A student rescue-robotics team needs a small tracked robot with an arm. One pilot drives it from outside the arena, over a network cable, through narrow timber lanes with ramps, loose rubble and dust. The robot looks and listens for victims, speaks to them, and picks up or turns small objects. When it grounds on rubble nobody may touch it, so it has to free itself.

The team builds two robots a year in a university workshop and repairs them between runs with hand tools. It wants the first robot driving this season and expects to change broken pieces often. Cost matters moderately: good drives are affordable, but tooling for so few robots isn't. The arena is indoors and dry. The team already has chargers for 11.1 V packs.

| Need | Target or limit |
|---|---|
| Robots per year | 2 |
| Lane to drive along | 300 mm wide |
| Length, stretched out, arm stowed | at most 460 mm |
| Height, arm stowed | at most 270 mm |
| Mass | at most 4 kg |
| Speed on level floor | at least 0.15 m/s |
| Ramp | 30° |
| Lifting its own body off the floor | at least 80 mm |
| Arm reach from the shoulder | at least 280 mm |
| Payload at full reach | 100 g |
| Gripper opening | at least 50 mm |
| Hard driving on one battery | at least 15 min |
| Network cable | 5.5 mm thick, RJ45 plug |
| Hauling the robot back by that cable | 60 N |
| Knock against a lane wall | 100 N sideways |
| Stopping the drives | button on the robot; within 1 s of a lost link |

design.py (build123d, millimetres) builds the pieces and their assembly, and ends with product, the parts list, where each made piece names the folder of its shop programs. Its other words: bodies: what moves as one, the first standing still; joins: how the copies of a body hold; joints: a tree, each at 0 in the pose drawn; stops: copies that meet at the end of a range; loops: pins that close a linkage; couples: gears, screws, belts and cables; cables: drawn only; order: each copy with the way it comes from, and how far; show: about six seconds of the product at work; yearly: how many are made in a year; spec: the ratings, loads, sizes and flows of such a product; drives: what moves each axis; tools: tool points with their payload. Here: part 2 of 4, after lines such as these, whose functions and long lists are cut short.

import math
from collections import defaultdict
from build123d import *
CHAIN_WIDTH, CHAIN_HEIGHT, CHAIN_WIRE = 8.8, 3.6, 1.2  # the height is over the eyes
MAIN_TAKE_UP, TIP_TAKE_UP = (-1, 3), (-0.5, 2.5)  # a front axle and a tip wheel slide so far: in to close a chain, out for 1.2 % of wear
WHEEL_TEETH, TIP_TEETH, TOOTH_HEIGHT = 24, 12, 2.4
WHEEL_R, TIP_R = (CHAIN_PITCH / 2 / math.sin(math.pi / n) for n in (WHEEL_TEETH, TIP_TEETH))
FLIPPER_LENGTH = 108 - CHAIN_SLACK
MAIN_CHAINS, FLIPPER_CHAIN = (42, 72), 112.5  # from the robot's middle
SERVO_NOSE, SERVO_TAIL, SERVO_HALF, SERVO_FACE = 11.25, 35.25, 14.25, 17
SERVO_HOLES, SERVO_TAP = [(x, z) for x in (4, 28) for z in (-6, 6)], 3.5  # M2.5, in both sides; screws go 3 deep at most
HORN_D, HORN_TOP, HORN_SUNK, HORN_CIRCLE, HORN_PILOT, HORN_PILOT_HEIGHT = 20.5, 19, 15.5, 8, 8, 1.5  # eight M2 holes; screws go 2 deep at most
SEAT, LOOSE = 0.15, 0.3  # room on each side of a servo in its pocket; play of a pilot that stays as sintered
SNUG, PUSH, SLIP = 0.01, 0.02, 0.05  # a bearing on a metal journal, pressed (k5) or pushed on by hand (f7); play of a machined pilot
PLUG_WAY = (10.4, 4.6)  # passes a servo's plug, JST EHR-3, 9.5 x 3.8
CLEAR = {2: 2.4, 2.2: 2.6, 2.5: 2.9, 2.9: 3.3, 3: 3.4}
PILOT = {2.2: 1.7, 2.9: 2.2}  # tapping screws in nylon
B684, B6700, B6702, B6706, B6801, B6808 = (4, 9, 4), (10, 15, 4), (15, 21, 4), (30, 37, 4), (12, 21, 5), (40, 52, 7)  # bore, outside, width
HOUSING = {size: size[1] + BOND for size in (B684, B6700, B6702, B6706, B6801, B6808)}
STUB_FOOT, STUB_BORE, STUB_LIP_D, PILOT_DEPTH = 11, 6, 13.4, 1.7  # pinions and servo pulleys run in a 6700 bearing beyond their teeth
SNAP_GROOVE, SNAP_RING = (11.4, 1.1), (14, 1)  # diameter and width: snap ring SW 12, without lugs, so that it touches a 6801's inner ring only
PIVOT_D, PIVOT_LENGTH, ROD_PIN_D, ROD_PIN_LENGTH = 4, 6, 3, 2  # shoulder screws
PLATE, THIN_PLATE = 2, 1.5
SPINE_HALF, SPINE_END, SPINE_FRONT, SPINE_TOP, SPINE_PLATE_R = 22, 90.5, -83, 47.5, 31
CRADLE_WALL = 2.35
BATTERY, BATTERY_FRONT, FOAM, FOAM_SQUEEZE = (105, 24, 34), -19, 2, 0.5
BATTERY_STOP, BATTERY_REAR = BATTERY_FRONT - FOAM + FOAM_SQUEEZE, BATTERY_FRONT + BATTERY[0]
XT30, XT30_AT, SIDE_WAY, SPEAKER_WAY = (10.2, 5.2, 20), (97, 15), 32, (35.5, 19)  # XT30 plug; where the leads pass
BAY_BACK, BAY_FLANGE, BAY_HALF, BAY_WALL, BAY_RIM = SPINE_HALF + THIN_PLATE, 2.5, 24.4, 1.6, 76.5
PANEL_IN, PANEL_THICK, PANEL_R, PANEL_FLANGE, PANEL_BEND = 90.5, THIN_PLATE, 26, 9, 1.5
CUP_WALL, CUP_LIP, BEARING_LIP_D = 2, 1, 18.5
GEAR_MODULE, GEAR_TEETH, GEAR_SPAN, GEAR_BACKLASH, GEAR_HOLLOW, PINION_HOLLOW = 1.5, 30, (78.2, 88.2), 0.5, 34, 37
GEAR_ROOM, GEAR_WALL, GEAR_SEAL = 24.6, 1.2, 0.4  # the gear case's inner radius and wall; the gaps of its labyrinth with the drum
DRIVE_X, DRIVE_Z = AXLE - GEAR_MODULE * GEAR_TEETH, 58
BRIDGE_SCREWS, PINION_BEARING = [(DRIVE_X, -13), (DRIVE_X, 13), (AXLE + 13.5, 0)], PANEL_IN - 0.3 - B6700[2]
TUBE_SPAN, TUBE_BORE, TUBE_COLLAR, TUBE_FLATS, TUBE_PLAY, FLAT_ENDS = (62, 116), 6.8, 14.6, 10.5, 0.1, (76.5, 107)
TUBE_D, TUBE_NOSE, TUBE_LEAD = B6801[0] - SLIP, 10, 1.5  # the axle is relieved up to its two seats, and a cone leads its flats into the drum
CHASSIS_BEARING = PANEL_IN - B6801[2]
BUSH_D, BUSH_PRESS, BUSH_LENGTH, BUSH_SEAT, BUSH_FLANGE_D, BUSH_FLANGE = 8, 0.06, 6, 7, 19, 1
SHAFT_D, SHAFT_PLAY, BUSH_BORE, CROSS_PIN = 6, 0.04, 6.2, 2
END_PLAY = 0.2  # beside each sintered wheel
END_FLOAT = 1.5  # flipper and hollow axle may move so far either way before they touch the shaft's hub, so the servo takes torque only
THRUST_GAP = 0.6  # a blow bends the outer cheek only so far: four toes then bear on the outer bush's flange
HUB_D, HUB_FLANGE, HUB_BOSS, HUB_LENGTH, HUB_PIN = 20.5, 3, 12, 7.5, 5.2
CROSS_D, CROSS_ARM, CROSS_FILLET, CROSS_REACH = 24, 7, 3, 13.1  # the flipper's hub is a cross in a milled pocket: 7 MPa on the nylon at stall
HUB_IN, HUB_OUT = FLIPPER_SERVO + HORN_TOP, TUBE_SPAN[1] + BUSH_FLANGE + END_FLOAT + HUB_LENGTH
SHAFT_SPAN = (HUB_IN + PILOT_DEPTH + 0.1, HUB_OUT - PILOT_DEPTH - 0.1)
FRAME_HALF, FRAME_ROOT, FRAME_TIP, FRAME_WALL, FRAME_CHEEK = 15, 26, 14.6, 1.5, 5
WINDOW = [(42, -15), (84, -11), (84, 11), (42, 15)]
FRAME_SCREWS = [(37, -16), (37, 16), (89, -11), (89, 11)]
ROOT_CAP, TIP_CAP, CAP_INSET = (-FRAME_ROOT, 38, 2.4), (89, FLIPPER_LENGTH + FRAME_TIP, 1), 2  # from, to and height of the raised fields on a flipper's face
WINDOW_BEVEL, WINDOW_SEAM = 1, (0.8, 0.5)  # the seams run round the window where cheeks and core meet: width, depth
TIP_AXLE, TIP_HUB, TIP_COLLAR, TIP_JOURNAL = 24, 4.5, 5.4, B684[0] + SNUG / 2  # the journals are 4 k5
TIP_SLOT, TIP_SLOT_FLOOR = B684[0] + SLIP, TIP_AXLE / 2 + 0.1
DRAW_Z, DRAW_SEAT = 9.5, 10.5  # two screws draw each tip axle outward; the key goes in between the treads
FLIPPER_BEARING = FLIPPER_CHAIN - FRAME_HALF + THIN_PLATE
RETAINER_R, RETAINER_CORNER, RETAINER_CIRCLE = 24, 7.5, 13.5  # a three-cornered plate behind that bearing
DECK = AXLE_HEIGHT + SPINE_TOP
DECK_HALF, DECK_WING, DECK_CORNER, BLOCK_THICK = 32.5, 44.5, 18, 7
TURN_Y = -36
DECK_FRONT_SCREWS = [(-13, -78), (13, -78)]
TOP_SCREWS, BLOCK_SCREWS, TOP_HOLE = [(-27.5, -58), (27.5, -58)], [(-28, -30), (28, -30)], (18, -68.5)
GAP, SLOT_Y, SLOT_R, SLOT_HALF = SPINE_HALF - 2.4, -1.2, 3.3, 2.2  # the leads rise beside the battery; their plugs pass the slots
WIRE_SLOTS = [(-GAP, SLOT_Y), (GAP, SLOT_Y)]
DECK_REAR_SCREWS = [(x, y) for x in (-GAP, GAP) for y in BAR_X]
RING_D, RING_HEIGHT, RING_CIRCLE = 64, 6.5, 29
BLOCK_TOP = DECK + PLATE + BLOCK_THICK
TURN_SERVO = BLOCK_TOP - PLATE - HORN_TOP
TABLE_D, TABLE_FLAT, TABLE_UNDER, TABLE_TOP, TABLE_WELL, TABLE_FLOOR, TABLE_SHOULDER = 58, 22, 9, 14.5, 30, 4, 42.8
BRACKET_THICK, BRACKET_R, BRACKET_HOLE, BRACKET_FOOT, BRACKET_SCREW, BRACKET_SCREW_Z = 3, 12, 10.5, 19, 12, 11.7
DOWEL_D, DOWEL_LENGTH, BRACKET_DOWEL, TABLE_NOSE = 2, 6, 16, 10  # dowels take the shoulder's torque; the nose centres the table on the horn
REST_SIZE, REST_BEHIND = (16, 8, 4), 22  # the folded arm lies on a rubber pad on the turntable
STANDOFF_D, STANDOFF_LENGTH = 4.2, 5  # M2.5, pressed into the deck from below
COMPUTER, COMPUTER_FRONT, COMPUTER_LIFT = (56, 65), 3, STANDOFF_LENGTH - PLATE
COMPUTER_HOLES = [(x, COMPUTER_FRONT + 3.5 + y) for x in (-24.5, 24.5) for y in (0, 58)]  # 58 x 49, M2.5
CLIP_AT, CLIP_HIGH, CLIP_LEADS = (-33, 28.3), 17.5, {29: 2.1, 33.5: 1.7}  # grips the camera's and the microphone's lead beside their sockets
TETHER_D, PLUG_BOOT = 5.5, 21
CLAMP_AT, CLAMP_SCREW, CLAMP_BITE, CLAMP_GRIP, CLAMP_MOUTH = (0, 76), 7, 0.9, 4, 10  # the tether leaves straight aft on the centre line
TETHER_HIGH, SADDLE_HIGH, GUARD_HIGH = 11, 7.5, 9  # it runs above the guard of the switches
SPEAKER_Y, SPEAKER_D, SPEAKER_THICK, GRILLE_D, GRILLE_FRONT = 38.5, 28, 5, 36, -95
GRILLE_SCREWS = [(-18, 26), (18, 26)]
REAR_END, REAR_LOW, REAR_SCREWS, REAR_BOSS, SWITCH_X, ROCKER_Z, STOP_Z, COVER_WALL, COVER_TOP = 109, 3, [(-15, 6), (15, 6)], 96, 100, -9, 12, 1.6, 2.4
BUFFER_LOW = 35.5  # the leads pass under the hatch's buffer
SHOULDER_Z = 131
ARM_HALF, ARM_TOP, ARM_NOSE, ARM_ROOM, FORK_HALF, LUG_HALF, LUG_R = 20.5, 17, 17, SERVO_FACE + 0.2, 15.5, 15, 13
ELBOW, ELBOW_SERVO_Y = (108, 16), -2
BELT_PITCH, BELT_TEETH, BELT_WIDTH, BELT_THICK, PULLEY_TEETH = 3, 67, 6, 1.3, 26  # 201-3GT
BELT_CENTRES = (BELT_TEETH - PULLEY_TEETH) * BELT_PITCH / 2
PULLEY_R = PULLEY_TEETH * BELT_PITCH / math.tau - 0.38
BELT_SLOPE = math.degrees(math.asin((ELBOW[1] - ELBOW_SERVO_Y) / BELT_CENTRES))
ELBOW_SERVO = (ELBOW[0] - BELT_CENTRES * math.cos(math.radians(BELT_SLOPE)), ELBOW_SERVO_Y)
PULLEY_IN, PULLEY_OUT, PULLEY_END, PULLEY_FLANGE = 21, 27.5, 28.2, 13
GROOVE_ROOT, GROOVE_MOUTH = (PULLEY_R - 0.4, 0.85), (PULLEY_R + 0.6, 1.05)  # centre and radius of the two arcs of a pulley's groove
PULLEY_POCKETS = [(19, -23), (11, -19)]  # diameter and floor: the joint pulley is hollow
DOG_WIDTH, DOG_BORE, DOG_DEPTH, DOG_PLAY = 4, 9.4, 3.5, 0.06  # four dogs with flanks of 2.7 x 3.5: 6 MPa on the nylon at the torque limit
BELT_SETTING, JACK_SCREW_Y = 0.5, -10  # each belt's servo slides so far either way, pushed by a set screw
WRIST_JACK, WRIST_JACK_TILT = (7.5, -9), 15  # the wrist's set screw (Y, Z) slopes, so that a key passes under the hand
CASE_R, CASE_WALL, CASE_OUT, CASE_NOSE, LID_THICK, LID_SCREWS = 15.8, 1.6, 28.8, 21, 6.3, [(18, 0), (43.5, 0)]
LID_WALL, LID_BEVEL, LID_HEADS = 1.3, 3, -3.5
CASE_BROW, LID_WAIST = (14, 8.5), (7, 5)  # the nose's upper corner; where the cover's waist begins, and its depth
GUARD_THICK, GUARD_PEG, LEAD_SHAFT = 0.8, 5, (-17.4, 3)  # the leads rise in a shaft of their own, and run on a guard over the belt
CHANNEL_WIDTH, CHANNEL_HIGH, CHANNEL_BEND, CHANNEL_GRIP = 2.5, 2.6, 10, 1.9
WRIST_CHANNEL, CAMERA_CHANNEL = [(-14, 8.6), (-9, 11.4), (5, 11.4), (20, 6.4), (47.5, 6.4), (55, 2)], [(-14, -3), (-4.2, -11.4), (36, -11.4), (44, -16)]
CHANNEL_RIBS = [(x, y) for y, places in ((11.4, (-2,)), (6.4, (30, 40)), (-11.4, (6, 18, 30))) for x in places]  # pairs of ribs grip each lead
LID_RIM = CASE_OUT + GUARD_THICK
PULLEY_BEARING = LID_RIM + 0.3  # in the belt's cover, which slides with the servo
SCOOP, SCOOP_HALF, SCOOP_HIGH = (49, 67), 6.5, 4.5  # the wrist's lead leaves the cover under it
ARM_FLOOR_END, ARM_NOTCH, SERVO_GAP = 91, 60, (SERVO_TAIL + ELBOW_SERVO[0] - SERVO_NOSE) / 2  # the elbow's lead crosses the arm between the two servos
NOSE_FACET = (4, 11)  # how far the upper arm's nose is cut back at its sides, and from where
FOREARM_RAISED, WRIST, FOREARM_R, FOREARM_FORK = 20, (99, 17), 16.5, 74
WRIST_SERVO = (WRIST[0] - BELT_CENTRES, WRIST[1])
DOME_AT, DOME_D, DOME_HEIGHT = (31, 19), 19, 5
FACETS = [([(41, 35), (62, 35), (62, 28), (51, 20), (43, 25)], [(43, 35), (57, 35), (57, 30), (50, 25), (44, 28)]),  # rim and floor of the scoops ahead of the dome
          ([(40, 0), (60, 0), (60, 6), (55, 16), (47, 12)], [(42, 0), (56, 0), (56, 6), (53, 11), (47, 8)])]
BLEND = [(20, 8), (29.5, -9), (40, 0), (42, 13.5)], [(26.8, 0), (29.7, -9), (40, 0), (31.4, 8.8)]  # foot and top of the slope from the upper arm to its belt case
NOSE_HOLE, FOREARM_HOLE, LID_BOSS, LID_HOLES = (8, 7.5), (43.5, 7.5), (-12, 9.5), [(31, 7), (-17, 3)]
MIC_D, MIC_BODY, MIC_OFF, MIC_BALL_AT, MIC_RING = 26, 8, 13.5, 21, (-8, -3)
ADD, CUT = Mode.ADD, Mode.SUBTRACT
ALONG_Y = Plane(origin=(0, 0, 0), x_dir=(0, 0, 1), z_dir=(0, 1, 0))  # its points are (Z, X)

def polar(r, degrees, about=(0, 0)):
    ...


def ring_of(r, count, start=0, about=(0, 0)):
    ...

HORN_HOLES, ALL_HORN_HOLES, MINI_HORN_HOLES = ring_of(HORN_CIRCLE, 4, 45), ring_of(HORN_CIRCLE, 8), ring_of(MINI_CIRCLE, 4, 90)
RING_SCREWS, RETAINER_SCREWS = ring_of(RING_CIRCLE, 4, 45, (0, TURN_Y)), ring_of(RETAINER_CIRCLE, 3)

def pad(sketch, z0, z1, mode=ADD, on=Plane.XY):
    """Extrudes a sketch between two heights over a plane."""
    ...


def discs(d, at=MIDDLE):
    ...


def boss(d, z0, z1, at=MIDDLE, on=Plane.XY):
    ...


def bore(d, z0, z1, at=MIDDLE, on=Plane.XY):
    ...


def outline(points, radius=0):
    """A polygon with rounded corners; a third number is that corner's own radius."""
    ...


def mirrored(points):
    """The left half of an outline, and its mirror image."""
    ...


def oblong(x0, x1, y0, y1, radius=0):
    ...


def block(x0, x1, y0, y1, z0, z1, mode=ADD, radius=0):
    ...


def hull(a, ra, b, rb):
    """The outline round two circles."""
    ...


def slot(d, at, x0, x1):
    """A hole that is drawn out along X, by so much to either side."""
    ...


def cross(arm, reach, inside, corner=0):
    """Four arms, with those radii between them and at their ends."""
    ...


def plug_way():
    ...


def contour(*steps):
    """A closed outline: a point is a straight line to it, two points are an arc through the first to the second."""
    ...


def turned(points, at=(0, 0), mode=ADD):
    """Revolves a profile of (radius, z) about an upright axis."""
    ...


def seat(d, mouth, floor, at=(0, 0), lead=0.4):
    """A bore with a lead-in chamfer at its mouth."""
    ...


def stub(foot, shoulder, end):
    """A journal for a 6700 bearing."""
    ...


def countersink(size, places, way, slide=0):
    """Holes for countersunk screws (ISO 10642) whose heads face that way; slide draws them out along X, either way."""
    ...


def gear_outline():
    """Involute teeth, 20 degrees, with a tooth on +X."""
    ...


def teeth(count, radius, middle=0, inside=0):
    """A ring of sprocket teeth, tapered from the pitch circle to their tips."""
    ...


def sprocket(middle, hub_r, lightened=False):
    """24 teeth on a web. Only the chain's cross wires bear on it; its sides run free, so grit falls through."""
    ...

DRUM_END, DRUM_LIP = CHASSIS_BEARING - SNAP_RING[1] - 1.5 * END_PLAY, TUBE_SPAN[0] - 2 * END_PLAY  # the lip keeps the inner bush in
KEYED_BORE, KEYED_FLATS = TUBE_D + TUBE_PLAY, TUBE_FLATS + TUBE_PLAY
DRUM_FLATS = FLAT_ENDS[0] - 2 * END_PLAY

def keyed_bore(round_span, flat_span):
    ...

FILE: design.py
def make_drum(driven):
    """Both sprockets of a main track in one piece."""
    inner, outer = MAIN_CHAINS
    ring, shoulder, end = HOUSING[B6706] / 2, inner + B6706[2] / 2, DRUM_END
    with BuildPart() as p:
        turned([(ring, shoulder - 4.5), (ring + 2, shoulder - 4.5), (ring + 2, shoulder + 1.5), (8.2, TUBE_SPAN[0] + 1), (8.2, end - 1), (TUBE_COLLAR / 2, end),
                (0, end), (0, DRUM_LIP - 1.2), (7.6, DRUM_LIP - 1.2), (ring - 1, shoulder + 2.4), (ring - 1, shoulder), (ring, shoulder)])
        seat(2 * ring, shoulder - 4.5, shoulder)
        sprocket(inner, ring + 1)
        sprocket(outer, 8, not driven)
        if driven:
            pad(gear_outline() - discs(GEAR_HOLLOW), *GEAR_SPAN)
            boss(GEAR_HOLLOW + 1, GEAR_SPAN[0], GEAR_SPAN[0] + 2)
            bore(5, GEAR_SPAN[0], GEAR_SPAN[0] + 2, ring_of(12.5, 4))  # the powder comes out here
            lip, under, floor = GEAR_ROOM - GEAR_SEAL, BAY_RIM - 2 * GEAR_SEAL, BAY_RIM + GEAR_WALL  # the labyrinth with the gear case leaves the drum its end play
            turned([(lip - GEAR_WALL, outer), (lip + GEAR_WALL, outer), (lip + GEAR_WALL, under), (lip, under), (lip, floor), (lip - GEAR_WALL, floor)])
        keyed_bore((DRUM_FLATS, end), (DRUM_LIP, DRUM_FLATS))
        turned([(0, DRUM_FLATS), (KEYED_BORE / 2, DRUM_FLATS), (TUBE_NOSE / 2, DRUM_FLATS - TUBE_LEAD), (0, DRUM_FLATS - TUBE_LEAD)], mode=CUT)
        bore(SHAFT_D + 1, shoulder, end)
        seat(KEYED_BORE, end, end - 1, lead=0.3)
    return p.part


PINION_SPAN, STUB_SHOULDER = [z - DRIVE_Z - HORN_TOP for z in GEAR_SPAN], PINION_BEARING - 0.5 - DRIVE_Z - HORN_TOP
STUB_END = STUB_SHOULDER + 0.5 + B6700[2]


def make_pinion():
    """Aluminium, so that the horn's eight screws clamp metal on metal: at 450 N each they hold 4.3 N m, against 2.7 in a stall."""
    z0, z1 = PINION_SPAN
    with BuildPart() as p:
        pad(gear_outline(), z0, z1)
        boss(HORN_D, 0, z0)
        bore(PINION_HOLLOW, HUB_FLANGE, z1)
        stub(HUB_FLANGE, STUB_SHOULDER, STUB_END)
        bore(STUB_BORE, 0, STUB_END)
        seat(HORN_PILOT + SLIP, 0, PILOT_DEPTH, lead=0.3)
        bore(CLEAR[2], 0, HUB_FLANGE, ALL_HORN_HOLES)
    return p.part


SNAP_GROOVES = (CHASSIS_BEARING - SNAP_GROOVE[1], FLIPPER_BEARING + B6801[2])  # where each begins


def make_hollow_axle():
    """Turns drum and flipper sprocket together; the flipper's shaft runs through it. Each bearing is held between the collar and a snap ring."""
    (z0, z1), r, journal, lead = TUBE_SPAN, TUBE_D / 2, (B6801[0] + SNUG) / 2, 0.3
    with BuildPart() as p:
        turned([(0, z0), (TUBE_NOSE / 2, z0), (r, z0 + TUBE_LEAD), (r, z1 - lead), (r - lead, z1), (0, z1)])
        boss(2 * journal, CHASSIS_BEARING, SNAP_GROOVES[1])
        boss(TUBE_COLLAR, PANEL_IN, FLIPPER_BEARING)
        for z in SNAP_GROOVES:
            pad(discs(TUBE_COLLAR) - discs(SNAP_GROOVE[0]), z, z + SNAP_GROOVE[1], CUT)
        bore(TUBE_BORE, z0, z1)
        seat(BUSH_D, z0, z0 + BUSH_SEAT, lead=lead)
        seat(BUSH_D, z1, z1 - BUSH_SEAT, lead=lead)
        for span in zip(TUBE_SPAN, FLAT_ENDS):
            pad(discs(4 * r) - oblong(-TUBE_FLATS / 2, TUBE_FLATS / 2, -TUBE_FLATS / 2, TUBE_FLATS / 2), *span, CUT)
    return p.part


def make_inner_bush():
    r = (BUSH_D + BUSH_PRESS) / 2
    with BuildPart() as p:
        turned([(0, -BUSH_SEAT), (r - 0.2, -BUSH_SEAT), (r, 0.4 - BUSH_SEAT), (r, 0), (0, 0)])
        bore(BUSH_BORE, -BUSH_SEAT, 0)
    return p.part


def make_outer_bush():
    """Its flange keeps the flipper's sprocket on the axle, and is the thrust face for the outer cheek."""
    r = (BUSH_D + BUSH_PRESS) / 2
    with BuildPart() as p:
        turned([(0, -BUSH_LENGTH), (r - 0.2, -BUSH_LENGTH), (r, 0.4 - BUSH_LENGTH), (r, 0), (BUSH_FLANGE_D / 2, 0), (BUSH_FLANGE_D / 2, BUSH_FLANGE), (0, BUSH_FLANGE)])
        bore(BUSH_BORE, -BUSH_LENGTH, BUSH_FLANGE)
    return p.part


SHAFT_PINS = (HUB_IN + HUB_PIN, HUB_OUT - HUB_PIN)


def make_flipper_shaft():
    (z0, z1), r = SHAFT_SPAN, (SHAFT_D - SHAFT_PLAY) / 2
    with BuildPart() as p:
        turned([(0, z0), (r - 0.4, z0), (r, z0 + 0.4), (r, z1 - 0.4), (r - 0.4, z1), (0, z1)])
        bore(CROSS_PIN, -SHAFT_D, SHAFT_D, [(0, z) for z in SHAFT_PINS], Plane.YZ)
    return p.part


def pinned_hub(flange):
    pad(flange, 0, HUB_FLANGE)
    turned([(0, HUB_FLANGE), (HUB_BOSS / 2, HUB_FLANGE), (HUB_BOSS / 2, HUB_LENGTH - 0.3), (HUB_BOSS / 2 - 0.3, HUB_LENGTH), (0, HUB_LENGTH)])
    seat(SHAFT_D, HUB_LENGTH, 0, lead=0.3)
    bore(CROSS_PIN, -HUB_BOSS, HUB_BOSS, [(0, HUB_PIN)], Plane.YZ)


def make_shaft_hub():
    """Pinned on a flipper shaft's inner end, and held to the horn by all its eight screws."""
    with BuildPart() as p:
        pinned_hub(discs(HUB_D))
        seat(HORN_PILOT + 0.1, 0, PILOT_DEPTH, lead=0.3)
        bore(CLEAR[2], 0, HUB_FLANGE, ALL_HORN_HOLES)
    return p.part


def make_flipper_hub():
    """Pinned on the shaft's outer end. Its four arms turn the flipper, and slide along their pocket."""
    with BuildPart() as p:
        pinned_hub(discs(CROSS_D) & cross(CROSS_ARM, CROSS_D, CROSS_FILLET))
    return p.part


# ================================================================ flippers
def raised_field(x0, x1, high, level=FRAME_HALF, inset=CAP_INSET, mode=ADD):
    """A bevelled field that follows the flipper's outline, with a straight edge toward the window."""
    field = lambda k: hull((0, 0), FRAME_ROOT - inset - k, (FLIPPER_LENGTH, 0), FRAME_TIP - inset - k) & oblong(x0 + k, x1 - k, -FRAME_ROOT, FRAME_ROOT)
    loft([Pos(0, 0, level + k) * field(k) for k in (0, high)], ruled=True, mode=mode)


def flipper_half():
    """A hollow cheek with a window through it; the chain slides on its narrower core."""
    tip, skin, under = (FLIPPER_LENGTH, 0), FRAME_HALF - FRAME_WALL, CHAIN_HEIGHT / 2 + 0.2
    window = outline(WINDOW, 4)
    core = hull((0, 0), WHEEL_R - under, tip, TIP_R - under) & hull((0, 0), FRAME_ROOT, tip, FRAME_TIP)
    core -= discs(2 * (WHEEL_R + TOOTH_HEIGHT + 1)) + discs(2 * (TIP_R + TOOTH_HEIGHT + 1), [tip])
    pocket, seam = offset(core, -FRAME_WALL, kind=Kind.INTERSECTION) - offset(window, FRAME_WALL) - discs(6.4, FRAME_SCREWS), offset(window, WINDOW_SEAM[1])
    with BuildPart() as p:
        pad(hull((0, 0), FRAME_ROOT, tip, FRAME_TIP), FRAME_CHEEK, FRAME_HALF)
        chamfer(p.edges().group_by(Axis.Z)[-1], 1)
        pad(hull((0, 0), FRAME_ROOT - FRAME_WALL, tip, FRAME_TIP - FRAME_WALL), FRAME_CHEEK, skin, CUT)
        pad(core, 0, FRAME_CHEEK + FRAME_WALL)
        pad(offset(window, FRAME_WALL), 0, skin)
        boss(6.4, FRAME_CHEEK, skin, FRAME_SCREWS)
        pad(pocket, 0, FRAME_CHEEK, CUT)  # shut by the other half
        raised_field(*TIP_CAP)
        pad(window, 0, FRAME_HALF, CUT)
        chamfer([face for face in p.faces().filter_by(Plane.XY) if abs(face.center().Z - FRAME_HALF) < 0.01][0].inner_wires().sort_by(SortBy.LENGTH)[-1].edges(), WINDOW_BEVEL)
        pad(seam, FRAME_CHEEK - WINDOW_SEAM[0], FRAME_CHEEK, CUT)
        # the tip axle's slot and the way of its draw screw
        pad(Pos(*tip) * outline([(-4.5, -4, 3), (FRAME_TIP - 1, -4), (FRAME_TIP - 1, 4), (-4.5, 4, 3)]), FRAME_CHEEK, skin)
        pad(slot(TIP_SLOT, tip, *TIP_TAKE_UP), FRAME_CHEEK, TIP_SLOT_FLOOR, CUT)
        bore(CLEAR[2], FLIPPER_LENGTH, FLIPPER_LENGTH + DRAW_SEAT, [(0, DRAW_Z)], Plane.YZ)
        bore(4.2, FLIPPER_LENGTH + DRAW_SEAT, FLIPPER_LENGTH + FRAME_TIP, [(0, DRAW_Z)], Plane.YZ)
    return p.part


CROSS_FLOOR = HUB_OUT + END_FLOAT - FLIPPER_CHAIN


def make_flipper_outer():
    hub, mouth = CROSS_FLOOR, CROSS_FLOOR - HUB_FLANGE - 2 * END_FLOAT
    with BuildPart() as p:
        add(flipper_half())
        raised_field(*ROOT_CAP)
        raised_field(ROOT_CAP[0], FRAME_SCREWS[0][0] - 4, ROOT_CAP[2], FRAME_HALF - FRAME_WALL, CAP_INSET + 1, CUT)
        boss(2 * CROSS_REACH + 4, mouth, FRAME_HALF + ROOT_CAP[2])
        pad(cross(CROSS_ARM + SLIP, CROSS_REACH, CROSS_FILLET, 1.5), mouth, hub, CUT)
        chamfer([face for face in p.faces().filter_by(Plane.XY) if abs(face.center().Z - mouth) < 0.01][0].inner_wires()[0].edges(), 0.3)
        pad(discs(BUSH_FLANGE_D) - cross(CROSS_ARM + 4 * LOOSE, CROSS_D, CROSS_FILLET - 2 * LOOSE), TUBE_SPAN[1] + BUSH_FLANGE + THRUST_GAP - FLIPPER_CHAIN, mouth)
        bore(CLEAR[2.2], 0, FRAME_HALF, FRAME_SCREWS)
        bore(4.5, FRAME_CHEEK + 1, FRAME_HALF + ROOT_CAP[2], FRAME_SCREWS)
    return p.part


FLIPPER_SEAT = FLIPPER_CHAIN - FLIPPER_BEARING - B6801[2]


def retainer_outline(more=0):
    return outline(ring_of(RETAINER_R + 2 * more, 3), RETAINER_CORNER + more)


def make_flipper_inner():
    """Its bearing is shut in between a lip and a retainer, so that the hollow axle takes a side load either way, and the servo none."""
    floor, lip = FRAME_HALF - THIN_PLATE, FLIPPER_SEAT - FRAME_WALL
    with BuildPart() as p:
        add(flipper_half())
        boss(B6801[1] + 5, lip, FRAME_HALF)
        boss(5, lip, FRAME_HALF, RETAINER_SCREWS)
        pad(retainer_outline(FRAME_WALL), floor - FRAME_WALL, FRAME_HALF)
        pad(retainer_outline(LOOSE), floor, FRAME_HALF, CUT)
        seat(HOUSING[B6801], floor, FLIPPER_SEAT)
        bore(BEARING_LIP_D, 0, FRAME_HALF)
        bore(PILOT[2.2], lip, floor, RETAINER_SCREWS)
        bore(PILOT[2.2], 0, 9, FRAME_SCREWS)
    return p.part


def make_retainer():
    with BuildPart() as p:
        pad(retainer_outline(), 0, THIN_PLATE)
        bore(BEARING_LIP_D, 0, THIN_PLATE)
        bore(CLEAR[2.2], 0, THIN_PLATE, RETAINER_SCREWS)
    return p.part


def make_flipper_sprocket():
    start = SNAP_GROOVES[1] + SNAP_RING[1] + END_PLAY
    with BuildPart() as p:
        turned([(0, start), (TUBE_COLLAR / 2, start), (8.5, start + 1.5), (8.5, TUBE_SPAN[1]), (0, TUBE_SPAN[1])])
        sprocket(FLIPPER_CHAIN, 8, True)
        keyed_bore((start, FLAT_ENDS[1] + END_PLAY), (FLAT_ENDS[1], TUBE_SPAN[1]))
        seat(KEYED_BORE, start, start + 1, lead=0.3)
    return p.part


def make_tip_wheel():
    with BuildPart() as p:
        teeth(TIP_TEETH, TIP_R)
        boss(B684[1] + 5, 0.3 - TIP_HUB, TIP_HUB - 0.3)
        bore(7.6, -TIP_HUB, TIP_HUB)
        for side in (-1, 1):
            seat(HOUSING[B684], side * (TIP_HUB - 0.3), side * (TIP_HUB - B684[2]), lead=0.3)
    return p.part


def make_tip_axle():
    """A collar between the bearings, and a tapped cross hole at each end for the draw screws."""
    r, end, collar = TIP_JOURNAL / 2, TIP_AXLE / 2, TIP_HUB - B684[2]
    half = [(0, end), (r - 0.3, end), (r, end - 0.3), (r, collar), (TIP_COLLAR / 2, collar)]
    with BuildPart() as p:
        turned([*half, *[(x, -z) for x, z in reversed(half)]])
        bore(2, -B684[0], B684[0], [(0, -DRAW_Z), (0, DRAW_Z)], Plane.YZ)
    return p.part


# ================================================================ covers and deck
def make_speaker_cover():
    """Drawn facing +Z: X across, Y up from the axles."""
    depth, centre = SPINE_FRONT - GRILLE_FRONT, (0, SPEAKER_Y)
    with BuildPart() as p:
        boss(GRILLE_D, 0, depth, [centre])
        fillet(p.edges().group_by(Axis.Z)[-1], 2)
        pad(outline([(-SPINE_HALF, 22, 3), (SPINE_HALF, 22, 3), (SPINE_HALF, 42, 4), (12, 50), (-12, 50), (-SPINE_HALF, 42, 4)]), 0, 5)
        seat(SPEAKER_D + LOOSE, 0, depth - 3, centre)
        bore(SPEAKER_D - 2, 0, depth - 1.6, [centre])
        block(10, SPINE_HALF - 1.4, SPEAKER_WAY[0] - 2, SPEAKER_WAY[0] + 2, 0, 3.4, CUT)  # way for the lead
        for k in range(6):
            x = (k - 2.5) * 4.2
            reach = math.sqrt(13.5**2 - x**2) - 1.2
            pad(hull((x, SPEAKER_Y - reach), 1.1, (x, SPEAKER_Y + reach), 1.1), depth - 2, depth, CUT)
        bore(CLEAR[2.2], 0, 5, GRILLE_SCREWS)
        bore(4.6, 3, depth, GRILLE_SCREWS)
    return p.part


def make_rear_cover():
    """Battery hatch. The main switch and the stop button stand on top, between fins that keep the tether off them."""
    half, wall, low, fin, guard = SPINE_HALF - 0.2, COVER_WALL, -8, 1.4, SPINE_TOP + GUARD_HIGH
    screws = [(y, z) for z, y in REAR_SCREWS]
    with BuildPart() as p:
        pad(outline([(SPINE_END, low), (REAR_BOSS + 4, low, 2), (REAR_END, REAR_LOW, 4), (REAR_END, guard, 1), (SPINE_END, guard, 3)]), -half, half)
        for z0, z1 in ((fin - half, ROCKER_Z + 10.7), (ROCKER_Z + 10.7 + fin, half - fin)):
            block(SPINE_END, REAR_END - fin, SPINE_TOP, guard, z0, z1, CUT)
        pad(outline([(SPINE_END, low + wall), (REAR_BOSS + 3.2, low + wall), (REAR_END - wall, REAR_LOW + 1), (REAR_END - wall, SPINE_TOP - COVER_TOP),
                     (SPINE_END, SPINE_TOP - COVER_TOP)]), wall - half, half - wall, CUT)
        boss(8.6, REAR_BOSS, REAR_END - 1, screws, Plane.YZ)
        for y, z in screws:
            block(REAR_BOSS, REAR_END - 1, y - 1, y + 1, z, math.copysign(half, z))
        bore(CLEAR[3], REAR_BOSS, REAR_END, screws, Plane.YZ)
        bore(6.2, REAR_BOSS + 3, REAR_END, screws, Plane.YZ)
        # a broad buffer keeps the battery in; it stands on a beam that the roof and both walls carry
        block(SPINE_END, SPINE_END + wall, BUFFER_LOW, SPINE_TOP - COVER_TOP, -half, half)
        pad(oblong(BUFFER_LOW, SPINE_TOP - COVER_TOP, 2 - BATTERY[2] / 2, BATTERY[2] / 2 - 2, 2), BATTERY_REAR, SPINE_END, on=Plane.YZ)
        block(SWITCH_X - 6.5, SWITCH_X + 6.5, SPINE_TOP - COVER_TOP, SPINE_TOP, ROCKER_Z - 9.65, ROCKER_Z + 9.65, CUT)
        bore(8 + LOOSE, SPINE_TOP - COVER_TOP, SPINE_TOP, [(STOP_Z, SWITCH_X)], ALONG_Y)
    return p.part


DECK_NOSE = [(DECK_HALF - DECK_CORNER, SPINE_FRONT), (DECK_HALF, SPINE_FRONT + DECK_CORNER)]
OCTAGON = mirrored([*DECK_NOSE, (DECK_HALF, -20), (12, -2)])
CLAMP_SCREWS = [(CLAMP_AT[0] + side * CLAMP_SCREW, CLAMP_AT[1]) for side in (-1, 1)]


def wire_slot(more=0):
    return hull((0, -SLOT_HALF), SLOT_R + more, (0, SLOT_HALF), SLOT_R + more)


def make_wire_grommet():
    """Split, so that it goes round the leads once their plugs are through the deck."""
    with BuildPart() as p:
        pad(wire_slot(-LOOSE / 2), -PLATE, 0)
        pad(wire_slot(0.5), 0, 1)
        pad(wire_slot(-1), -PLATE, 1, CUT)
        block(-1.6, 1.6, -2 * SLOT_R, 0, -PLATE, 1, CUT)
    return p.part


def make_deck_plate():
    with BuildPart() as p:
        pad(outline(mirrored([*DECK_NOSE, (DECK_HALF, -14), (DECK_WING, -1), (DECK_WING, 78), (BAY_BACK, SPINE_END)]), 1.5), 0, PLATE)
        block(-19.5, 19.5, TURN_Y - SERVO_TAIL - 1, TURN_Y + SERVO_NOSE + 1, 0, PLATE, CUT, 2)  # for the turntable's servo
        for side in (-1, 1):
            block(side * 30, side * 40, 61, 74, 0, PLATE, CUT, 2)
            block(side * 30, side * 40, 14 if side > 0 else CLIP_AT[1] + 5, 55, 0, PLATE, CUT, 2)
        block(-13, 13, 8, 38, 0, PLATE, CUT, 4)  # under the computer
        for at in WIRE_SLOTS:
            pad(Pos(*at) * wire_slot(), 0, PLATE, CUT)
        bore(CLEAR[2.2], 0, PLATE, [*DECK_FRONT_SCREWS, *DECK_REAR_SCREWS, *BLOCK_SCREWS, CLIP_AT])
        bore(STANDOFF_D, 0, PLATE, COMPUTER_HOLES + CLAMP_SCREWS)
    return p.part


TURN_SCREWS = [(TURN_Y - x, TURN_SERVO + z - DECK - PLATE) for x, z in (SERVO_HOLES[1], SERVO_HOLES[3], SERVO_HOLES[0], SERVO_HOLES[2])]


def make_deck_block():
    """The black layer of the deck; the turntable's servo hangs in it."""
    room, centre = SERVO_HALF + SEAT, [(0, TURN_Y)]
    pockets = offset(outline(OCTAGON), -2) - discs(B6808[1], centre) - oblong(-20, 20, SPINE_FRONT, TURN_Y) - discs(8, RING_SCREWS + TOP_SCREWS + BLOCK_SCREWS)
    with BuildPart() as p:
        pad(outline(OCTAGON, 1.5), 0, BLOCK_THICK)
        for side in (-1, 1):
            block(side * room, side * (room + CRADLE_WALL), TURN_Y - 32, TURN_Y, TURN_SCREWS[-1][1] - 4, 0)
        block(-room, room, TURN_Y - SERVO_TAIL - 0.2, TURN_Y + SERVO_NOSE + 0.2, 0, TURN_SERVO + SERVO_FACE - DECK - PLATE, CUT)
        pad(pockets, 0, BLOCK_THICK - FRAME_WALL, CUT)  # the deck plate shuts them
        bore(HORN_D + 2, 0, BLOCK_THICK, centre)
        bore(48.5, BLOCK_THICK - PLATE - 0.6, BLOCK_THICK, centre)
        bore(CLEAR[2.5], -20, 20, TURN_SCREWS, Plane.YZ)
        bore(CLEAR[2.2], 0, BLOCK_THICK, RING_SCREWS)
        bore(4.6, 0, 4, RING_SCREWS)
        bore(CLEAR[2.2], 0, BLOCK_THICK, DECK_FRONT_SCREWS)
        bore(4.6, 3, BLOCK_THICK, DECK_FRONT_SCREWS)
        bore(PILOT[2.2], 0, BLOCK_THICK, TOP_SCREWS + BLOCK_SCREWS)
    return p.part


def make_top_plate():
    with BuildPart() as p:
        pad(outline(OCTAGON, 1.5), 0, PLATE)
        pad(outline([(-2.5, SPINE_FRONT - 1), (2.5, SPINE_FRONT - 1), (1, SPINE_FRONT + 5, 0.8), (-1, SPINE_FRONT + 5, 0.8)]), 0, PLATE, CUT)
        bore(B6808[1] + 0.4, 0, PLATE, [(0, TURN_Y)])  # a clearance hole: the bearing's seat is in the ring above
        bore(CLEAR[2.2], 0, PLATE, RING_SCREWS + TOP_SCREWS)
        bore(4.6, 0, PLATE, DECK_FRONT_SCREWS)
        bore(2, 0, PLATE, [TOP_HOLE])
    return p.part

def make_bearing_ring():
    with BuildPart() as p:
        boss(RING_D, 0, RING_HEIGHT)
        chamfer(p.edges().group_by(Axis.Z)[-1], 0.6)
        seat(HOUSING[B6808], 0, B6808[2] - PLATE)
        bore(48.5, 0, RING_HEIGHT)
        bore(PILOT[2.2], 0, RING_HEIGHT - 1, [(x, y - TURN_Y) for x, y in RING_SCREWS])
    return p.part


def make_clamp_disc():
    """Between horn and turntable; it holds the bearing's inner ring."""
    with BuildPart() as p:
        boss(TABLE_SHOULDER, 0, PLATE)
        bore(TABLE_NOSE + 0.2, 0, PLATE)
        bore(CLEAR[2], 0, PLATE, HORN_HOLES)
    return p.part


TABLE_TAP_DEPTH, TABLE_DOWEL_DEPTH, NOSE_LENGTH = 6.5, 4, PLATE - 0.2


def make_turntable():
    r, ring, high = TABLE_D / 2, (B6808[0] + SNUG) / 2, B6808[2]
    with BuildPart() as p:
        turned([(0, -NOSE_LENGTH), (TABLE_NOSE / 2 - 0.3, -NOSE_LENGTH), (TABLE_NOSE / 2, 0.3 - NOSE_LENGTH), (TABLE_NOSE / 2, 0), (ring - 0.4, 0), (ring, 0.4),
                (ring, high), (TABLE_SHOULDER / 2, high), (TABLE_SHOULDER / 2, TABLE_UNDER), (r, TABLE_UNDER), (r, TABLE_TOP - 2), (r - 2, TABLE_TOP), (0, TABLE_TOP)])
        seat(HORN_PILOT + SLIP, -NOSE_LENGTH, TABLE_FLOOR, lead=0.3)
        bore(TABLE_WELL, TABLE_FLOOR, TABLE_TOP)
        bore(CLEAR[2], 0, TABLE_FLOOR, HORN_HOLES)
        for side in (-1, 1):
            block(side * TABLE_FLAT, side * TABLE_D, -r, r, high + 1, TABLE_TOP, CUT)
            bore(2.5, side * (TABLE_FLAT - TABLE_TAP_DEPTH), side * TABLE_FLAT, [(y, BRACKET_SCREW_Z) for y in (-BRACKET_SCREW, BRACKET_SCREW)], Plane.YZ)
            bore(DOWEL_D, side * (TABLE_FLAT - TABLE_DOWEL_DEPTH), side * TABLE_FLAT, [(y, BRACKET_SCREW_Z) for y in (-BRACKET_DOWEL, BRACKET_DOWEL)], Plane.YZ)
    return p.part


def make_arm_rest():
    with BuildPart() as p:
        block(-REST_SIZE[0] / 2, REST_SIZE[0] / 2, -REST_SIZE[1] / 2, REST_SIZE[1] / 2, 0, REST_SIZE[2], radius=2)
    return p.part


BRACKET_SCREWS, BRACKET_DOWELS = ([(side * x, BLOCK_TOP + BRACKET_SCREW_Z - SHOULDER_Z) for side in (-1, 1)] for x in (BRACKET_SCREW, BRACKET_DOWEL))


def make_shoulder_bracket():
    foot, lean = BLOCK_TOP + RING_HEIGHT + PLATE + 0.3 - SHOULDER_Z, 18
    with BuildPart() as p:
        pad(contour((-BRACKET_FOOT, foot), (BRACKET_FOOT, foot), (BRACKET_FOOT, foot + 4), polar(BRACKET_R, lean), ((0, BRACKET_R), polar(BRACKET_R, 180 - lean)),
                    (-BRACKET_FOOT, foot + 4)), 0, BRACKET_THICK)
        bore(BRACKET_HOLE, 0, BRACKET_THICK)
        bore(CLEAR[2], 0, BRACKET_THICK, HORN_HOLES)
        bore(CLEAR[2.5], 0, BRACKET_THICK, BRACKET_SCREWS)
        bore(DOWEL_D + SLIP, 0, BRACKET_THICK, BRACKET_DOWELS)
    return p.part


def make_horn_bush(play=0.1):
    """Centres a shoulder bracket on its horn. The driven one is aluminium; the idler's is nylon, and lines the hole that the wires pass."""
    flange = TABLE_FLAT - HORN_TOP
    with BuildPart() as p:
        boss(HORN_D + 1, 0, flange)
        boss(BRACKET_HOLE - LOOSE, flange, flange + BRACKET_THICK)
        seat(HORN_PILOT + play, 0, flange + BRACKET_THICK, lead=0.3)
        bore(CLEAR[2], 0, flange, HORN_HOLES)
    return p.part


def clamp_half(z0, z1):
    """Round the tether, which lies along Y; the groove opens aft in a bell mouth of three diameters' radius."""
    r, bend, end, half = TETHER_D / 2 + 0.1, 3 * TETHER_D, CLAMP_GRIP + CLAMP_MOUTH, CLAMP_SCREW + 3.6
    sweep, centre = math.degrees(math.asin(CLAMP_MOUTH / bend)), (r + bend, CLAMP_GRIP)
    pad(outline(mirrored([(half, -CLAMP_GRIP), (half, CLAMP_GRIP), (half - 3, end)]), 2), z0, z1)
    revolve(contour((0, -CLAMP_GRIP), (r + 0.5, -CLAMP_GRIP), (r, 0.5 - CLAMP_GRIP), (r, CLAMP_GRIP),
                    (polar(bend, 180 - sweep / 2, centre), polar(bend, 180 - sweep, centre)), (0, end)), Axis.Y, mode=CUT)
    bore(CLEAR[2.5], z0, z1, [(-CLAMP_SCREW, 0), (CLAMP_SCREW, 0)])


def make_tether_post():
    with BuildPart() as p:
        clamp_half(-TETHER_HIGH, 0)
        bore(STANDOFF_D + 0.4, -TETHER_HIGH, COMPUTER_LIFT + 0.3 - TETHER_HIGH, [(-CLAMP_SCREW, 0), (CLAMP_SCREW, 0)])
    return p.part


def make_tether_clamp():
    """A saddle whose two ribs squeeze the tether's jacket against the post."""
    r = TETHER_D / 2
    with BuildPart() as p:
        clamp_half(0, SADDLE_HIGH)
        for y in (-CLAMP_GRIP / 2, CLAMP_GRIP / 2):
            block(-r, r, y - 0.6, y + 0.6, r - CLAMP_BITE, r + 1)
    return p.part


def make_lead_clip():
    """A post with a comb; each lead is pressed into an eye a little smaller than itself."""
    y = CLIP_AT[1]
    with BuildPart() as p:
        block(-2.3, 2.3, -2.3, 2.3, 0, CLIP_HIGH - 2, radius=1)
        pad(outline([(-2.3, CLIP_HIGH - 6), (2.3, CLIP_HIGH - 6), (8, CLIP_HIGH - 2), (8, CLIP_HIGH + 2.5, 1), (-2.3, CLIP_HIGH + 2.5, 1)]), -1.5, 1.5, on=Plane.YZ)
        for at, d in CLIP_LEADS.items():
            bore(d, -2.3, 2.3, [(at - y, CLIP_HIGH)], Plane.YZ)
            block(-2.3, 2.3, at - y - d / 3, at - y + d / 3, CLIP_HIGH, CLIP_HIGH + 2.5, CUT)
        bore(PILOT[2.2], 0, 6)
    return p.part


# ================================================================ arm
def case_outline():
    """Round both pulleys, with a nose for the leads; X runs from the servo to the joint."""
    r = CASE_R
    return contour((0, -r), (BELT_CENTRES, -r), ((BELT_CENTRES + r, 0), (BELT_CENTRES, r)), (-CASE_BROW[0], r), (-CASE_NOSE, CASE_BROW[1]), (-CASE_NOSE, -3), polar(r, 225),
                   (polar(r, 250), (0, -r)))


def lid_outline(inset=0):
    r, nose, (start, waist) = CASE_R - 0.6 - inset, CASE_NOSE - 0.6 - inset, LID_WAIST
    return contour((0, -r), (BELT_CENTRES, -r), ((BELT_CENTRES + r, 0), (BELT_CENTRES, r)), (((start + BELT_CENTRES) / 2, r - waist), (start, r)),
                   (inset / 2 - CASE_BROW[0], r), (-nose, CASE_BROW[1] - inset / 2), (-nose, inset / 2 - 2.6), polar(r, 225), (polar(r, 250), (0, -r)))


def lead_shaft():
    return Pos(*LEAD_SHAFT) * Rot(0, 0, 90) * plug_way()


def belt_case(at):
    """The belt's case on a link's -Z side, the bearing seats of the joint that it drives, and the way in for the servo's horn."""
    joint = tuple((at * Pos(BELT_CENTRES, 0)).position)[:2]
    screws = [tuple((at * Pos(*s)).position)[:2] for s in LID_SCREWS]
    room = hull((0, 0), CASE_R - CASE_WALL, (BELT_CENTRES, 0), CASE_R - CASE_WALL)
    pad(at * case_outline(), -CASE_OUT, -ARM_ROOM)
    pad(at * room, -PULLEY_OUT, -ARM_HALF, CUT)
    pad(at * (lid_outline(1.2) & room), -CASE_OUT, -PULLEY_OUT, CUT)
    pad(at * lead_shaft(), -CASE_OUT, -ARM_HALF, CUT)
    bore(2 * PULLEY_FLANGE + 0.4 + 2 * BELT_SETTING, -CASE_OUT, -PULLEY_OUT, [tuple(at.position)[:2], joint])
    boss(6, -CASE_OUT, -ARM_HALF, screws)
    boss(GUARD_PEG, LOOSE - LID_RIM, -CASE_OUT, screws)
    bore(PILOT[2.9], -LID_RIM, -ARM_HALF + 1, screws)
    x, y = tuple(at.position)[:2]
    horn = HORN_D / 2 + LOOSE + BELT_SETTING
    bore(2 * horn, -ARM_HALF, -ARM_ROOM, [(x, y)])
    block(x - horn + 0.2, x + horn - 0.2, y - 25, y, -HORN_TOP - 0.3, -ARM_ROOM, CUT)
    block(x - HORN_PILOT / 2 - 0.3, x + HORN_PILOT / 2 + 0.3, y - 25, y, -ARM_HALF - 0.3, -ARM_ROOM, CUT)
    seat(HOUSING[B6702], -ARM_HALF, B6702[2] - ARM_HALF, joint)
    bore(19, -ARM_HALF, 0, [joint])
    seat(HOUSING[B684], ARM_HALF, ARM_HALF - B684[2], joint, 0.3)
    bore(7.4, 0, ARM_HALF, [joint])


QUARTERS = [Rot(0, 0, 90 * k) for k in range(4)]


SOCKET_SPAN, SOCKET_HALF, SOCKET_FLOOR = (3.4, B6702[0] / 2 + 0.8), (DOG_WIDTH + DOG_PLAY) / 2, LUG_HALF - DOG_DEPTH - LOOSE


def lug_sockets(side):
    """What a link carries at its own pivot: an insert on each side, and on one the dogs' sockets, which epoxy beds true against the waxed dogs."""
    for turn in QUARTERS:
        pad(turn * oblong(*SOCKET_SPAN, -SOCKET_HALF, SOCKET_HALF, 1), side * SOCKET_FLOOR, side * LUG_HALF, CUT)
    bore(4, -LUG_HALF, LUG_HALF)
    bore(6, side * (PIVOT_LENGTH - ARM_HALF), -side * LUG_HALF)


ELBOW_CASE = Pos(*ELBOW_SERVO) * Rot(0, 0, BELT_SLOPE)
SCREW_HEAD = ARM_TOP - 0.25  # the heads lie a little under the face
SHOULDER_SCREWS = {1: [(x, SCREW_HEAD, z) for x, z in SERVO_HOLES], -1: [(x, -SCREW_HEAD, z) for x, z in SERVO_HOLES[2:]]}
ELBOW_SCREWS = {way: [(ELBOW_SERVO[0] + x, ELBOW_SERVO_Y + way * SCREW_HEAD, z) for x, z in holes] for way, holes in ((1, SERVO_HOLES[:2]), (-1, SERVO_HOLES))}
JACK_SCREW = [(JACK_SCREW_Y, 0)]


def make_upper_arm():
    room, low = SERVO_HALF + SEAT, ELBOW_SERVO_Y - ARM_TOP
    over, under = polar(CASE_R, 90 + BELT_SLOPE, ELBOW), polar(CASE_R, -42, ELBOW)
    knee = (over[0] - (over[1] - ARM_TOP) / math.tan(math.radians(BELT_SLOPE)), ARM_TOP)
    nose, r = 12 - ARM_NOSE, 12
    with BuildPart() as p:
        pad(contour((nose, ARM_TOP), (polar(r, 135, (nose, ARM_TOP - r)), (-ARM_NOSE, ARM_TOP - r)), (-ARM_NOSE, r - ARM_TOP),
                    (polar(r, 225, (nose, r - ARM_TOP)), (nose, -ARM_TOP)),
                    (32, -ARM_TOP), (38, low), (ARM_FLOOR_END + 3, low), under, (polar(CASE_R, 30, ELBOW), over), knee), -ARM_HALF, ARM_HALF)
        for face in (p.faces().sort_by(Axis.Z)[0], p.faces().sort_by(Axis.Z)[-1]):
            fillet([e for e in face.edges() if e.center().Y > -16], 3)
        block(-SERVO_NOSE - 0.2, ARM_FLOOR_END, low, room, -ARM_ROOM, ARM_ROOM, CUT)
        block(ELBOW_SERVO[0] - 2, ARM_NOTCH, ELBOW_SERVO_Y + room, ARM_TOP - 1, -ARM_ROOM, ARM_ROOM)
        pad(outline([(ARM_NOTCH, 6), (ARM_FLOOR_END + 2, 6), (ARM_FLOOR_END + 2, low), (130, low), (130, 40), (ARM_NOTCH, 40)]), -FORK_HALF, FORK_HALF, CUT)
        for side in (-1, 1):
            pad(outline([(side * NOSE_FACET[1], -ARM_NOSE), (side * ARM_HALF, -ARM_NOSE), (side * ARM_HALF, NOSE_FACET[0] - ARM_NOSE)]), -ARM_TOP, ARM_TOP, CUT, ALONG_Y)
        for side in (-1, 1):  # the horn and the idler slide in from below
            pad(hull((0, 0), 11.4, (0, -25), 11.4), side * ARM_ROOM, side * ARM_HALF, CUT)
        loft([Pos(0, 0, z) * outline(points) for z, points in zip((-ARM_HALF, -PULLEY_OUT), BLEND)], ruled=True)
        belt_case(ELBOW_CASE)
        bore(3, -ARM_NOSE, 3 - ARM_NOSE, [NOSE_HOLE], Plane.YZ)
        countersink(2.5, SHOULDER_SCREWS[1], (0, 1, 0))
        countersink(2.5, ELBOW_SCREWS[1], (0, 1, 0), BELT_SETTING)
        for x, y, z in ELBOW_SCREWS[1]:
            pad(hull((z, x - BELT_SETTING), 2.9, (z, x + BELT_SETTING), 2.9), y + 0.3, ARM_TOP, CUT, ALONG_Y)
        boss(8, ARM_FLOOR_END - 4, ARM_FLOOR_END, JACK_SCREW, Plane.YZ)
        bore(4, ARM_FLOOR_END - 4, ARM_FLOOR_END, JACK_SCREW, Plane.YZ)
        bore(CLEAR[3], ARM_FLOOR_END, ARM_FLOOR_END + 2, JACK_SCREW, Plane.YZ)
        pad(ELBOW_CASE * lead_shaft(), -ARM_HALF, -ARM_ROOM, CUT)
        for side, span in ((-1, (26, SERVO_GAP)), (1, (SERVO_TAIL, ELBOW_SERVO[0]))):  # the leads slide up in these with their servos
            block(*span, low, 2, side * ARM_ROOM, side * (HORN_TOP + LOOSE), CUT)
    return p.part


def make_arm_floor():
    """Shuts the upper arm from below and ties its two servos together."""
    room, step = SERVO_HALF + SEAT, ELBOW_SERVO_Y
    with BuildPart() as p:
        pad(outline([(-4, -ARM_TOP), (32, -ARM_TOP), (38, step - ARM_TOP), (ARM_FLOOR_END - 0.2, step - ARM_TOP), (ARM_FLOOR_END - 0.2, step - room), (37.5, step - room),
                     (35.5, -room), (-4, -room)]), 0.2 - ARM_ROOM, ARM_ROOM - 0.2)
        countersink(2.5, SHOULDER_SCREWS[-1], (0, -1, 0))
        countersink(2.5, ELBOW_SCREWS[-1], (0, -1, 0), BELT_SETTING)
    return p.part


FOREARM_SCREWS = [(WRIST_SERVO[0] + x, WRIST[1] + SCREW_HEAD, z) for x, z in SERVO_HOLES]
JACK_PLANE = Plane((WRIST_SERVO[0] + SERVO_TAIL, *WRIST_JACK), x_dir=(0, 0, 1), z_dir=(*polar(1, -WRIST_JACK_TILT), 0))  # on the servo's tail


def make_forearm():
    top, low, room = WRIST[1] + ARM_TOP, WRIST[1] - FOREARM_R, SERVO_HALF + SEAT
    with BuildPart() as p:
        pad(contour((29, low), (WRIST[0], low), ((WRIST[0] + FOREARM_R, WRIST[1]), (WRIST[0], WRIST[1] + FOREARM_R)), (80, top), (27, top), (13, 28),
                    ((10, 25.5), (9, 22)), (9, 16)), -ARM_HALF, ARM_HALF)
        for face in (p.faces().sort_by(Axis.Z)[0], p.faces().sort_by(Axis.Z)[-1]):
            chamfer(face.edges(), 3)
        pad(hull((0, 0), LUG_R, (19, 16), 12), -LUG_HALF, LUG_HALF)
        pad(hull((2, -4), LUG_R, (20, 14), 11), -9, 9, CUT)
        for rim, floor in FACETS:
            loft([Pos(0, 0, ARM_HALF) * outline(rim), Pos(0, 0, ARM_HALF - 1.4) * outline(floor)], ruled=True, mode=CUT)
        turned([(0, ARM_HALF - 1), (DOME_D / 2 + 1, ARM_HALF - 1), (DOME_D / 2 - 1.5, ARM_HALF + DOME_HEIGHT, 4), (0, ARM_HALF + DOME_HEIGHT)], DOME_AT)
        block(FOREARM_FORK, 130, -20, 40, -FORK_HALF, FORK_HALF, CUT)
        pad(hull((0, 0), 4, (-7, 0), 4), 0, 8, on=JACK_PLANE)  # for the set screw that tightens the belt
        bore(4, 0, 6, on=JACK_PLANE)
        bore(CLEAR[3], 6, 8, on=JACK_PLANE)
        block(WRIST_SERVO[0] - SERVO_NOSE - 0.2 - BELT_SETTING, FOREARM_FORK, -20, WRIST[1] + room, -ARM_ROOM, ARM_ROOM, CUT)
        turned([(0, ARM_ROOM - 1), (7, ARM_ROOM - 1), (7, ARM_HALF), (5.5, ARM_HALF + DOME_HEIGHT - 1.6), (0, ARM_HALF + DOME_HEIGHT - 1.6)], DOME_AT, CUT)
        pad(Pos(DOME_AT[1], ARM_HALF) * plug_way(), 8, DOME_AT[0], CUT, Plane.YZ)  # the wires go in under the dome
        belt_case(Pos(*WRIST_SERVO))
        bore(1.6, ARM_ROOM, ARM_HALF, [FOREARM_HOLE])
        countersink(2.5, FOREARM_SCREWS, (0, 1, 0), BELT_SETTING)
        lug_sockets(1)
    return p.part


LID_SEAT = LID_RIM - PULLEY_BEARING - B6700[2]


def channel(corners, width):
    with BuildSketch() as s:
        with BuildLine() as path:
            FilletPolyline(*corners, radius=CHANNEL_BEND)
        SlotArc(path.wire(), width)
    return s.sketch


def make_belt_guard():
    """A floor between belt and cover. At the elbow the wrist's and the camera's lead are pressed into its channels before the cover goes on."""
    inside = Pos(BELT_SETTING, 0) * lid_outline(LID_WALL + LOOSE) & Pos(-BELT_SETTING, 0) * lid_outline(LID_WALL + LOOSE)
    mouth = Pos(*LEAD_SHAFT) * offset(oblong(-CASE_NOSE, PLUG_WAY[1] / 2, -PLUG_WAY[0] / 2, PLUG_WAY[0] / 2, 1), 2 * LOOSE)
    with BuildPart() as p:
        pad(lid_outline(), 0, GUARD_THICK)
        for corners in (WRIST_CHANNEL, CAMERA_CHANNEL):
            start, end = corners[0][0], corners[-1][0]
            walls = channel(corners, CHANNEL_WIDTH + 2 * GUARD_THICK) - channel(corners, CHANNEL_WIDTH)
            pad(walls & inside & oblong(start + 1.5, end - 1.5, -CASE_R, CASE_R), -CHANNEL_HIGH, 0)
        boss(1, -CHANNEL_HIGH, 0, [(x, y + side * (CHANNEL_GRIP + 1) / 2) for x, y in CHANNEL_RIBS for side in (-1, 1)])
        pad(mouth, 0, GUARD_THICK, CUT)
        bore(STUB_FOOT + 2 * (BELT_SETTING + LOOSE), 0, GUARD_THICK)
        bore(GUARD_PEG + LOOSE, 0, GUARD_THICK, LID_SCREWS)
    return p.part


def scoop(inset):
    """A wedge that rises from the cover's face, and opens toward the joint."""
    face, half = -LID_THICK + 2 * inset, SCOOP_HALF - inset
    side = outline([(SCOOP[0] + 2 * inset, face), (SCOOP[1] + 3 * inset, face), (SCOOP[1], inset - LID_THICK - SCOOP_HIGH), (SCOOP[1] - 4, inset - LID_THICK - SCOOP_HIGH)])
    return side, -half, half


def make_belt_cover():
    """Drawn as it sits on a link, with its rim on Z = 0. It carries the servo pulley's outer bearing, and slides with the servo on two slots."""
    wall, mouth, edge = LID_WALL, LID_SEAT + B6700[2], LID_BEVEL - LID_THICK
    with BuildPart() as p:
        loft([Pos(0, 0, z) * lid_outline(inset) for z, inset in ((0, 0), (edge, 0), (-LID_THICK, LID_BEVEL))], ruled=True)
        turned([(0, -2), (3.2, -2), (3.2, -LID_THICK + 0.6), (2, -LID_THICK - 0.6), (0, -LID_THICK - 0.6)], LID_BOSS)
        bore(2, -LID_THICK - 0.6, 0.2 - LID_THICK, [LID_BOSS])
        pad(*scoop(0), on=Plane.XZ)
        loft([Pos(0, 0, z) * lid_outline(inset) for z, inset in ((0, wall), (edge + 0.5, wall), (wall - LID_THICK, LID_BEVEL + 0.5))], ruled=True, mode=CUT)
        pad(*scoop(wall), CUT, Plane.XZ)
        bore(1.6, -LID_THICK, -3, LID_HOLES)
        boss(HOUSING[B6700] + 2 * wall, 1 - LID_THICK, mouth)
        seat(HOUSING[B6700], mouth, LID_SEAT)
        bore(STUB_LIP_D, LID_SEAT - 0.3, mouth)
        for at in LID_SCREWS:
            pad(slot(8, at, -BELT_SETTING, BELT_SETTING), 1 - LID_THICK, 0)
            pad(slot(CLEAR[2.9], at, -BELT_SETTING, BELT_SETTING), -LID_THICK, 0, CUT)
            pad(slot(5.8, at, -BELT_SETTING, BELT_SETTING), -LID_THICK, LID_HEADS, CUT)
        pad(channel(CAMERA_CHANNEL[1:], CHANNEL_WIDTH + 2 * BELT_SETTING) & oblong(CAMERA_CHANNEL[2][0], BELT_CENTRES, -CASE_NOSE, 0), -CHANNEL_HIGH, 0, CUT)
    return p.part


def pulley_teeth():
    """With a flange on the outer side and a lead-in on the inner, so that it is pushed into the slack belt."""
    groove = hull((GROOVE_ROOT[0], 0), GROOVE_ROOT[1], (GROOVE_MOUTH[0], 0), GROOVE_MOUTH[1])
    pad(discs(2 * PULLEY_R) - [Rot(0, 0, 360 * k / PULLEY_TEETH) * groove for k in range(PULLEY_TEETH)], -PULLEY_OUT, -PULLEY_IN)
    turned([(PULLEY_R - 0.5, -PULLEY_IN), (PULLEY_R + 1, -PULLEY_IN), (PULLEY_R + 1, -PULLEY_IN - 1.5)], mode=CUT)
    boss(2 * PULLEY_FLANGE, -PULLEY_END, -PULLEY_OUT)


PULLEY_SHOULDER, PULLEY_TIP, PULLEY_HEADS = 0.4 - PULLEY_BEARING, 0.2 - PULLEY_BEARING - B6700[2], -HORN_TOP - HUB_FLANGE


def make_servo_pulley():
    """Aluminium, so that the horn's eight screws clamp metal on metal: 4.3 N m, against the servo's limit of 1.4."""
    with BuildPart() as p:
        pulley_teeth()
        boss(HORN_D, -PULLEY_IN, -HORN_TOP)
        stub(-PULLEY_END, PULLEY_SHOULDER, PULLEY_TIP)
        bore(STUB_BORE, PULLEY_TIP, -HORN_TOP)
        seat(HORN_PILOT + SLIP, -HORN_TOP, -HORN_TOP - PILOT_DEPTH, lead=0.3)
        bore(CLEAR[2], PULLEY_HEADS, -HORN_TOP, ALL_HORN_HOLES)
        bore(4, -PULLEY_END, PULLEY_HEADS, ALL_HORN_HOLES)
    return p.part


JOINT_SHOULDER, DOG_D = B6702[0] + 1.8, B6702[0] - LOOSE


def make_joint_pulley():
    """Aluminium: its journal slides into the joint's bearing, and four dogs drive the next link."""
    journal = (B6702[0] - PUSH) / 2
    with BuildPart() as p:
        pulley_teeth()
        boss(JOINT_SHOULDER, -PULLEY_IN, -ARM_HALF)
        turned([(0, -ARM_HALF), (journal, -ARM_HALF), (journal, -LUG_HALF - 0.4), (DOG_D / 2, -LUG_HALF), (0, -LUG_HALF)])
        pad((discs(DOG_D) - discs(DOG_BORE)) & cross(DOG_WIDTH, DOG_D, 0), -LUG_HALF, DOG_DEPTH - LUG_HALF)
        for d, floor in PULLEY_POCKETS:
            bore(d, -PULLEY_END, floor)
        bore(CLEAR[3], -PULLEY_END, -LUG_HALF)
    return p.part


def make_belt():  # its teeth are left off
    with BuildPart() as p:
        pad(hull((0, 0), PULLEY_R + BELT_THICK, (BELT_CENTRES, 0), PULLEY_R + BELT_THICK) - hull((0, 0), PULLEY_R, (BELT_CENTRES, 0), PULLEY_R), 0.25 - PULLEY_OUT,
            0.25 + BELT_WIDTH - PULLEY_OUT)
    return p.part


def make_mic_clip():
    """A ring on a foot that shares the cover's screw; drawn on the cover."""
    x, y = LID_SCREWS[1]
    ring = (y, -LID_THICK - MIC_OFF)
    with BuildPart() as p:
        pad(hull(ring, MIC_BODY / 2 + 2, (y, -LID_THICK - 3), 3), x + MIC_RING[0], x + MIC_RING[1], on=Plane.YZ)
        pad(hull((x - 6, y), 4, (x, y), 4), -LID_THICK - 2, -LID_THICK)
        boss(5.5, -LID_THICK, LID_HEADS, [(x, y)])
        bore(CLEAR[2.9], -LID_THICK - 2, LID_HEADS, [(x, y)])
        bore(MIC_BODY + LOOSE, x + MIC_RING[0], x + MIC_RING[1], [ring], Plane.YZ)
    return p.part
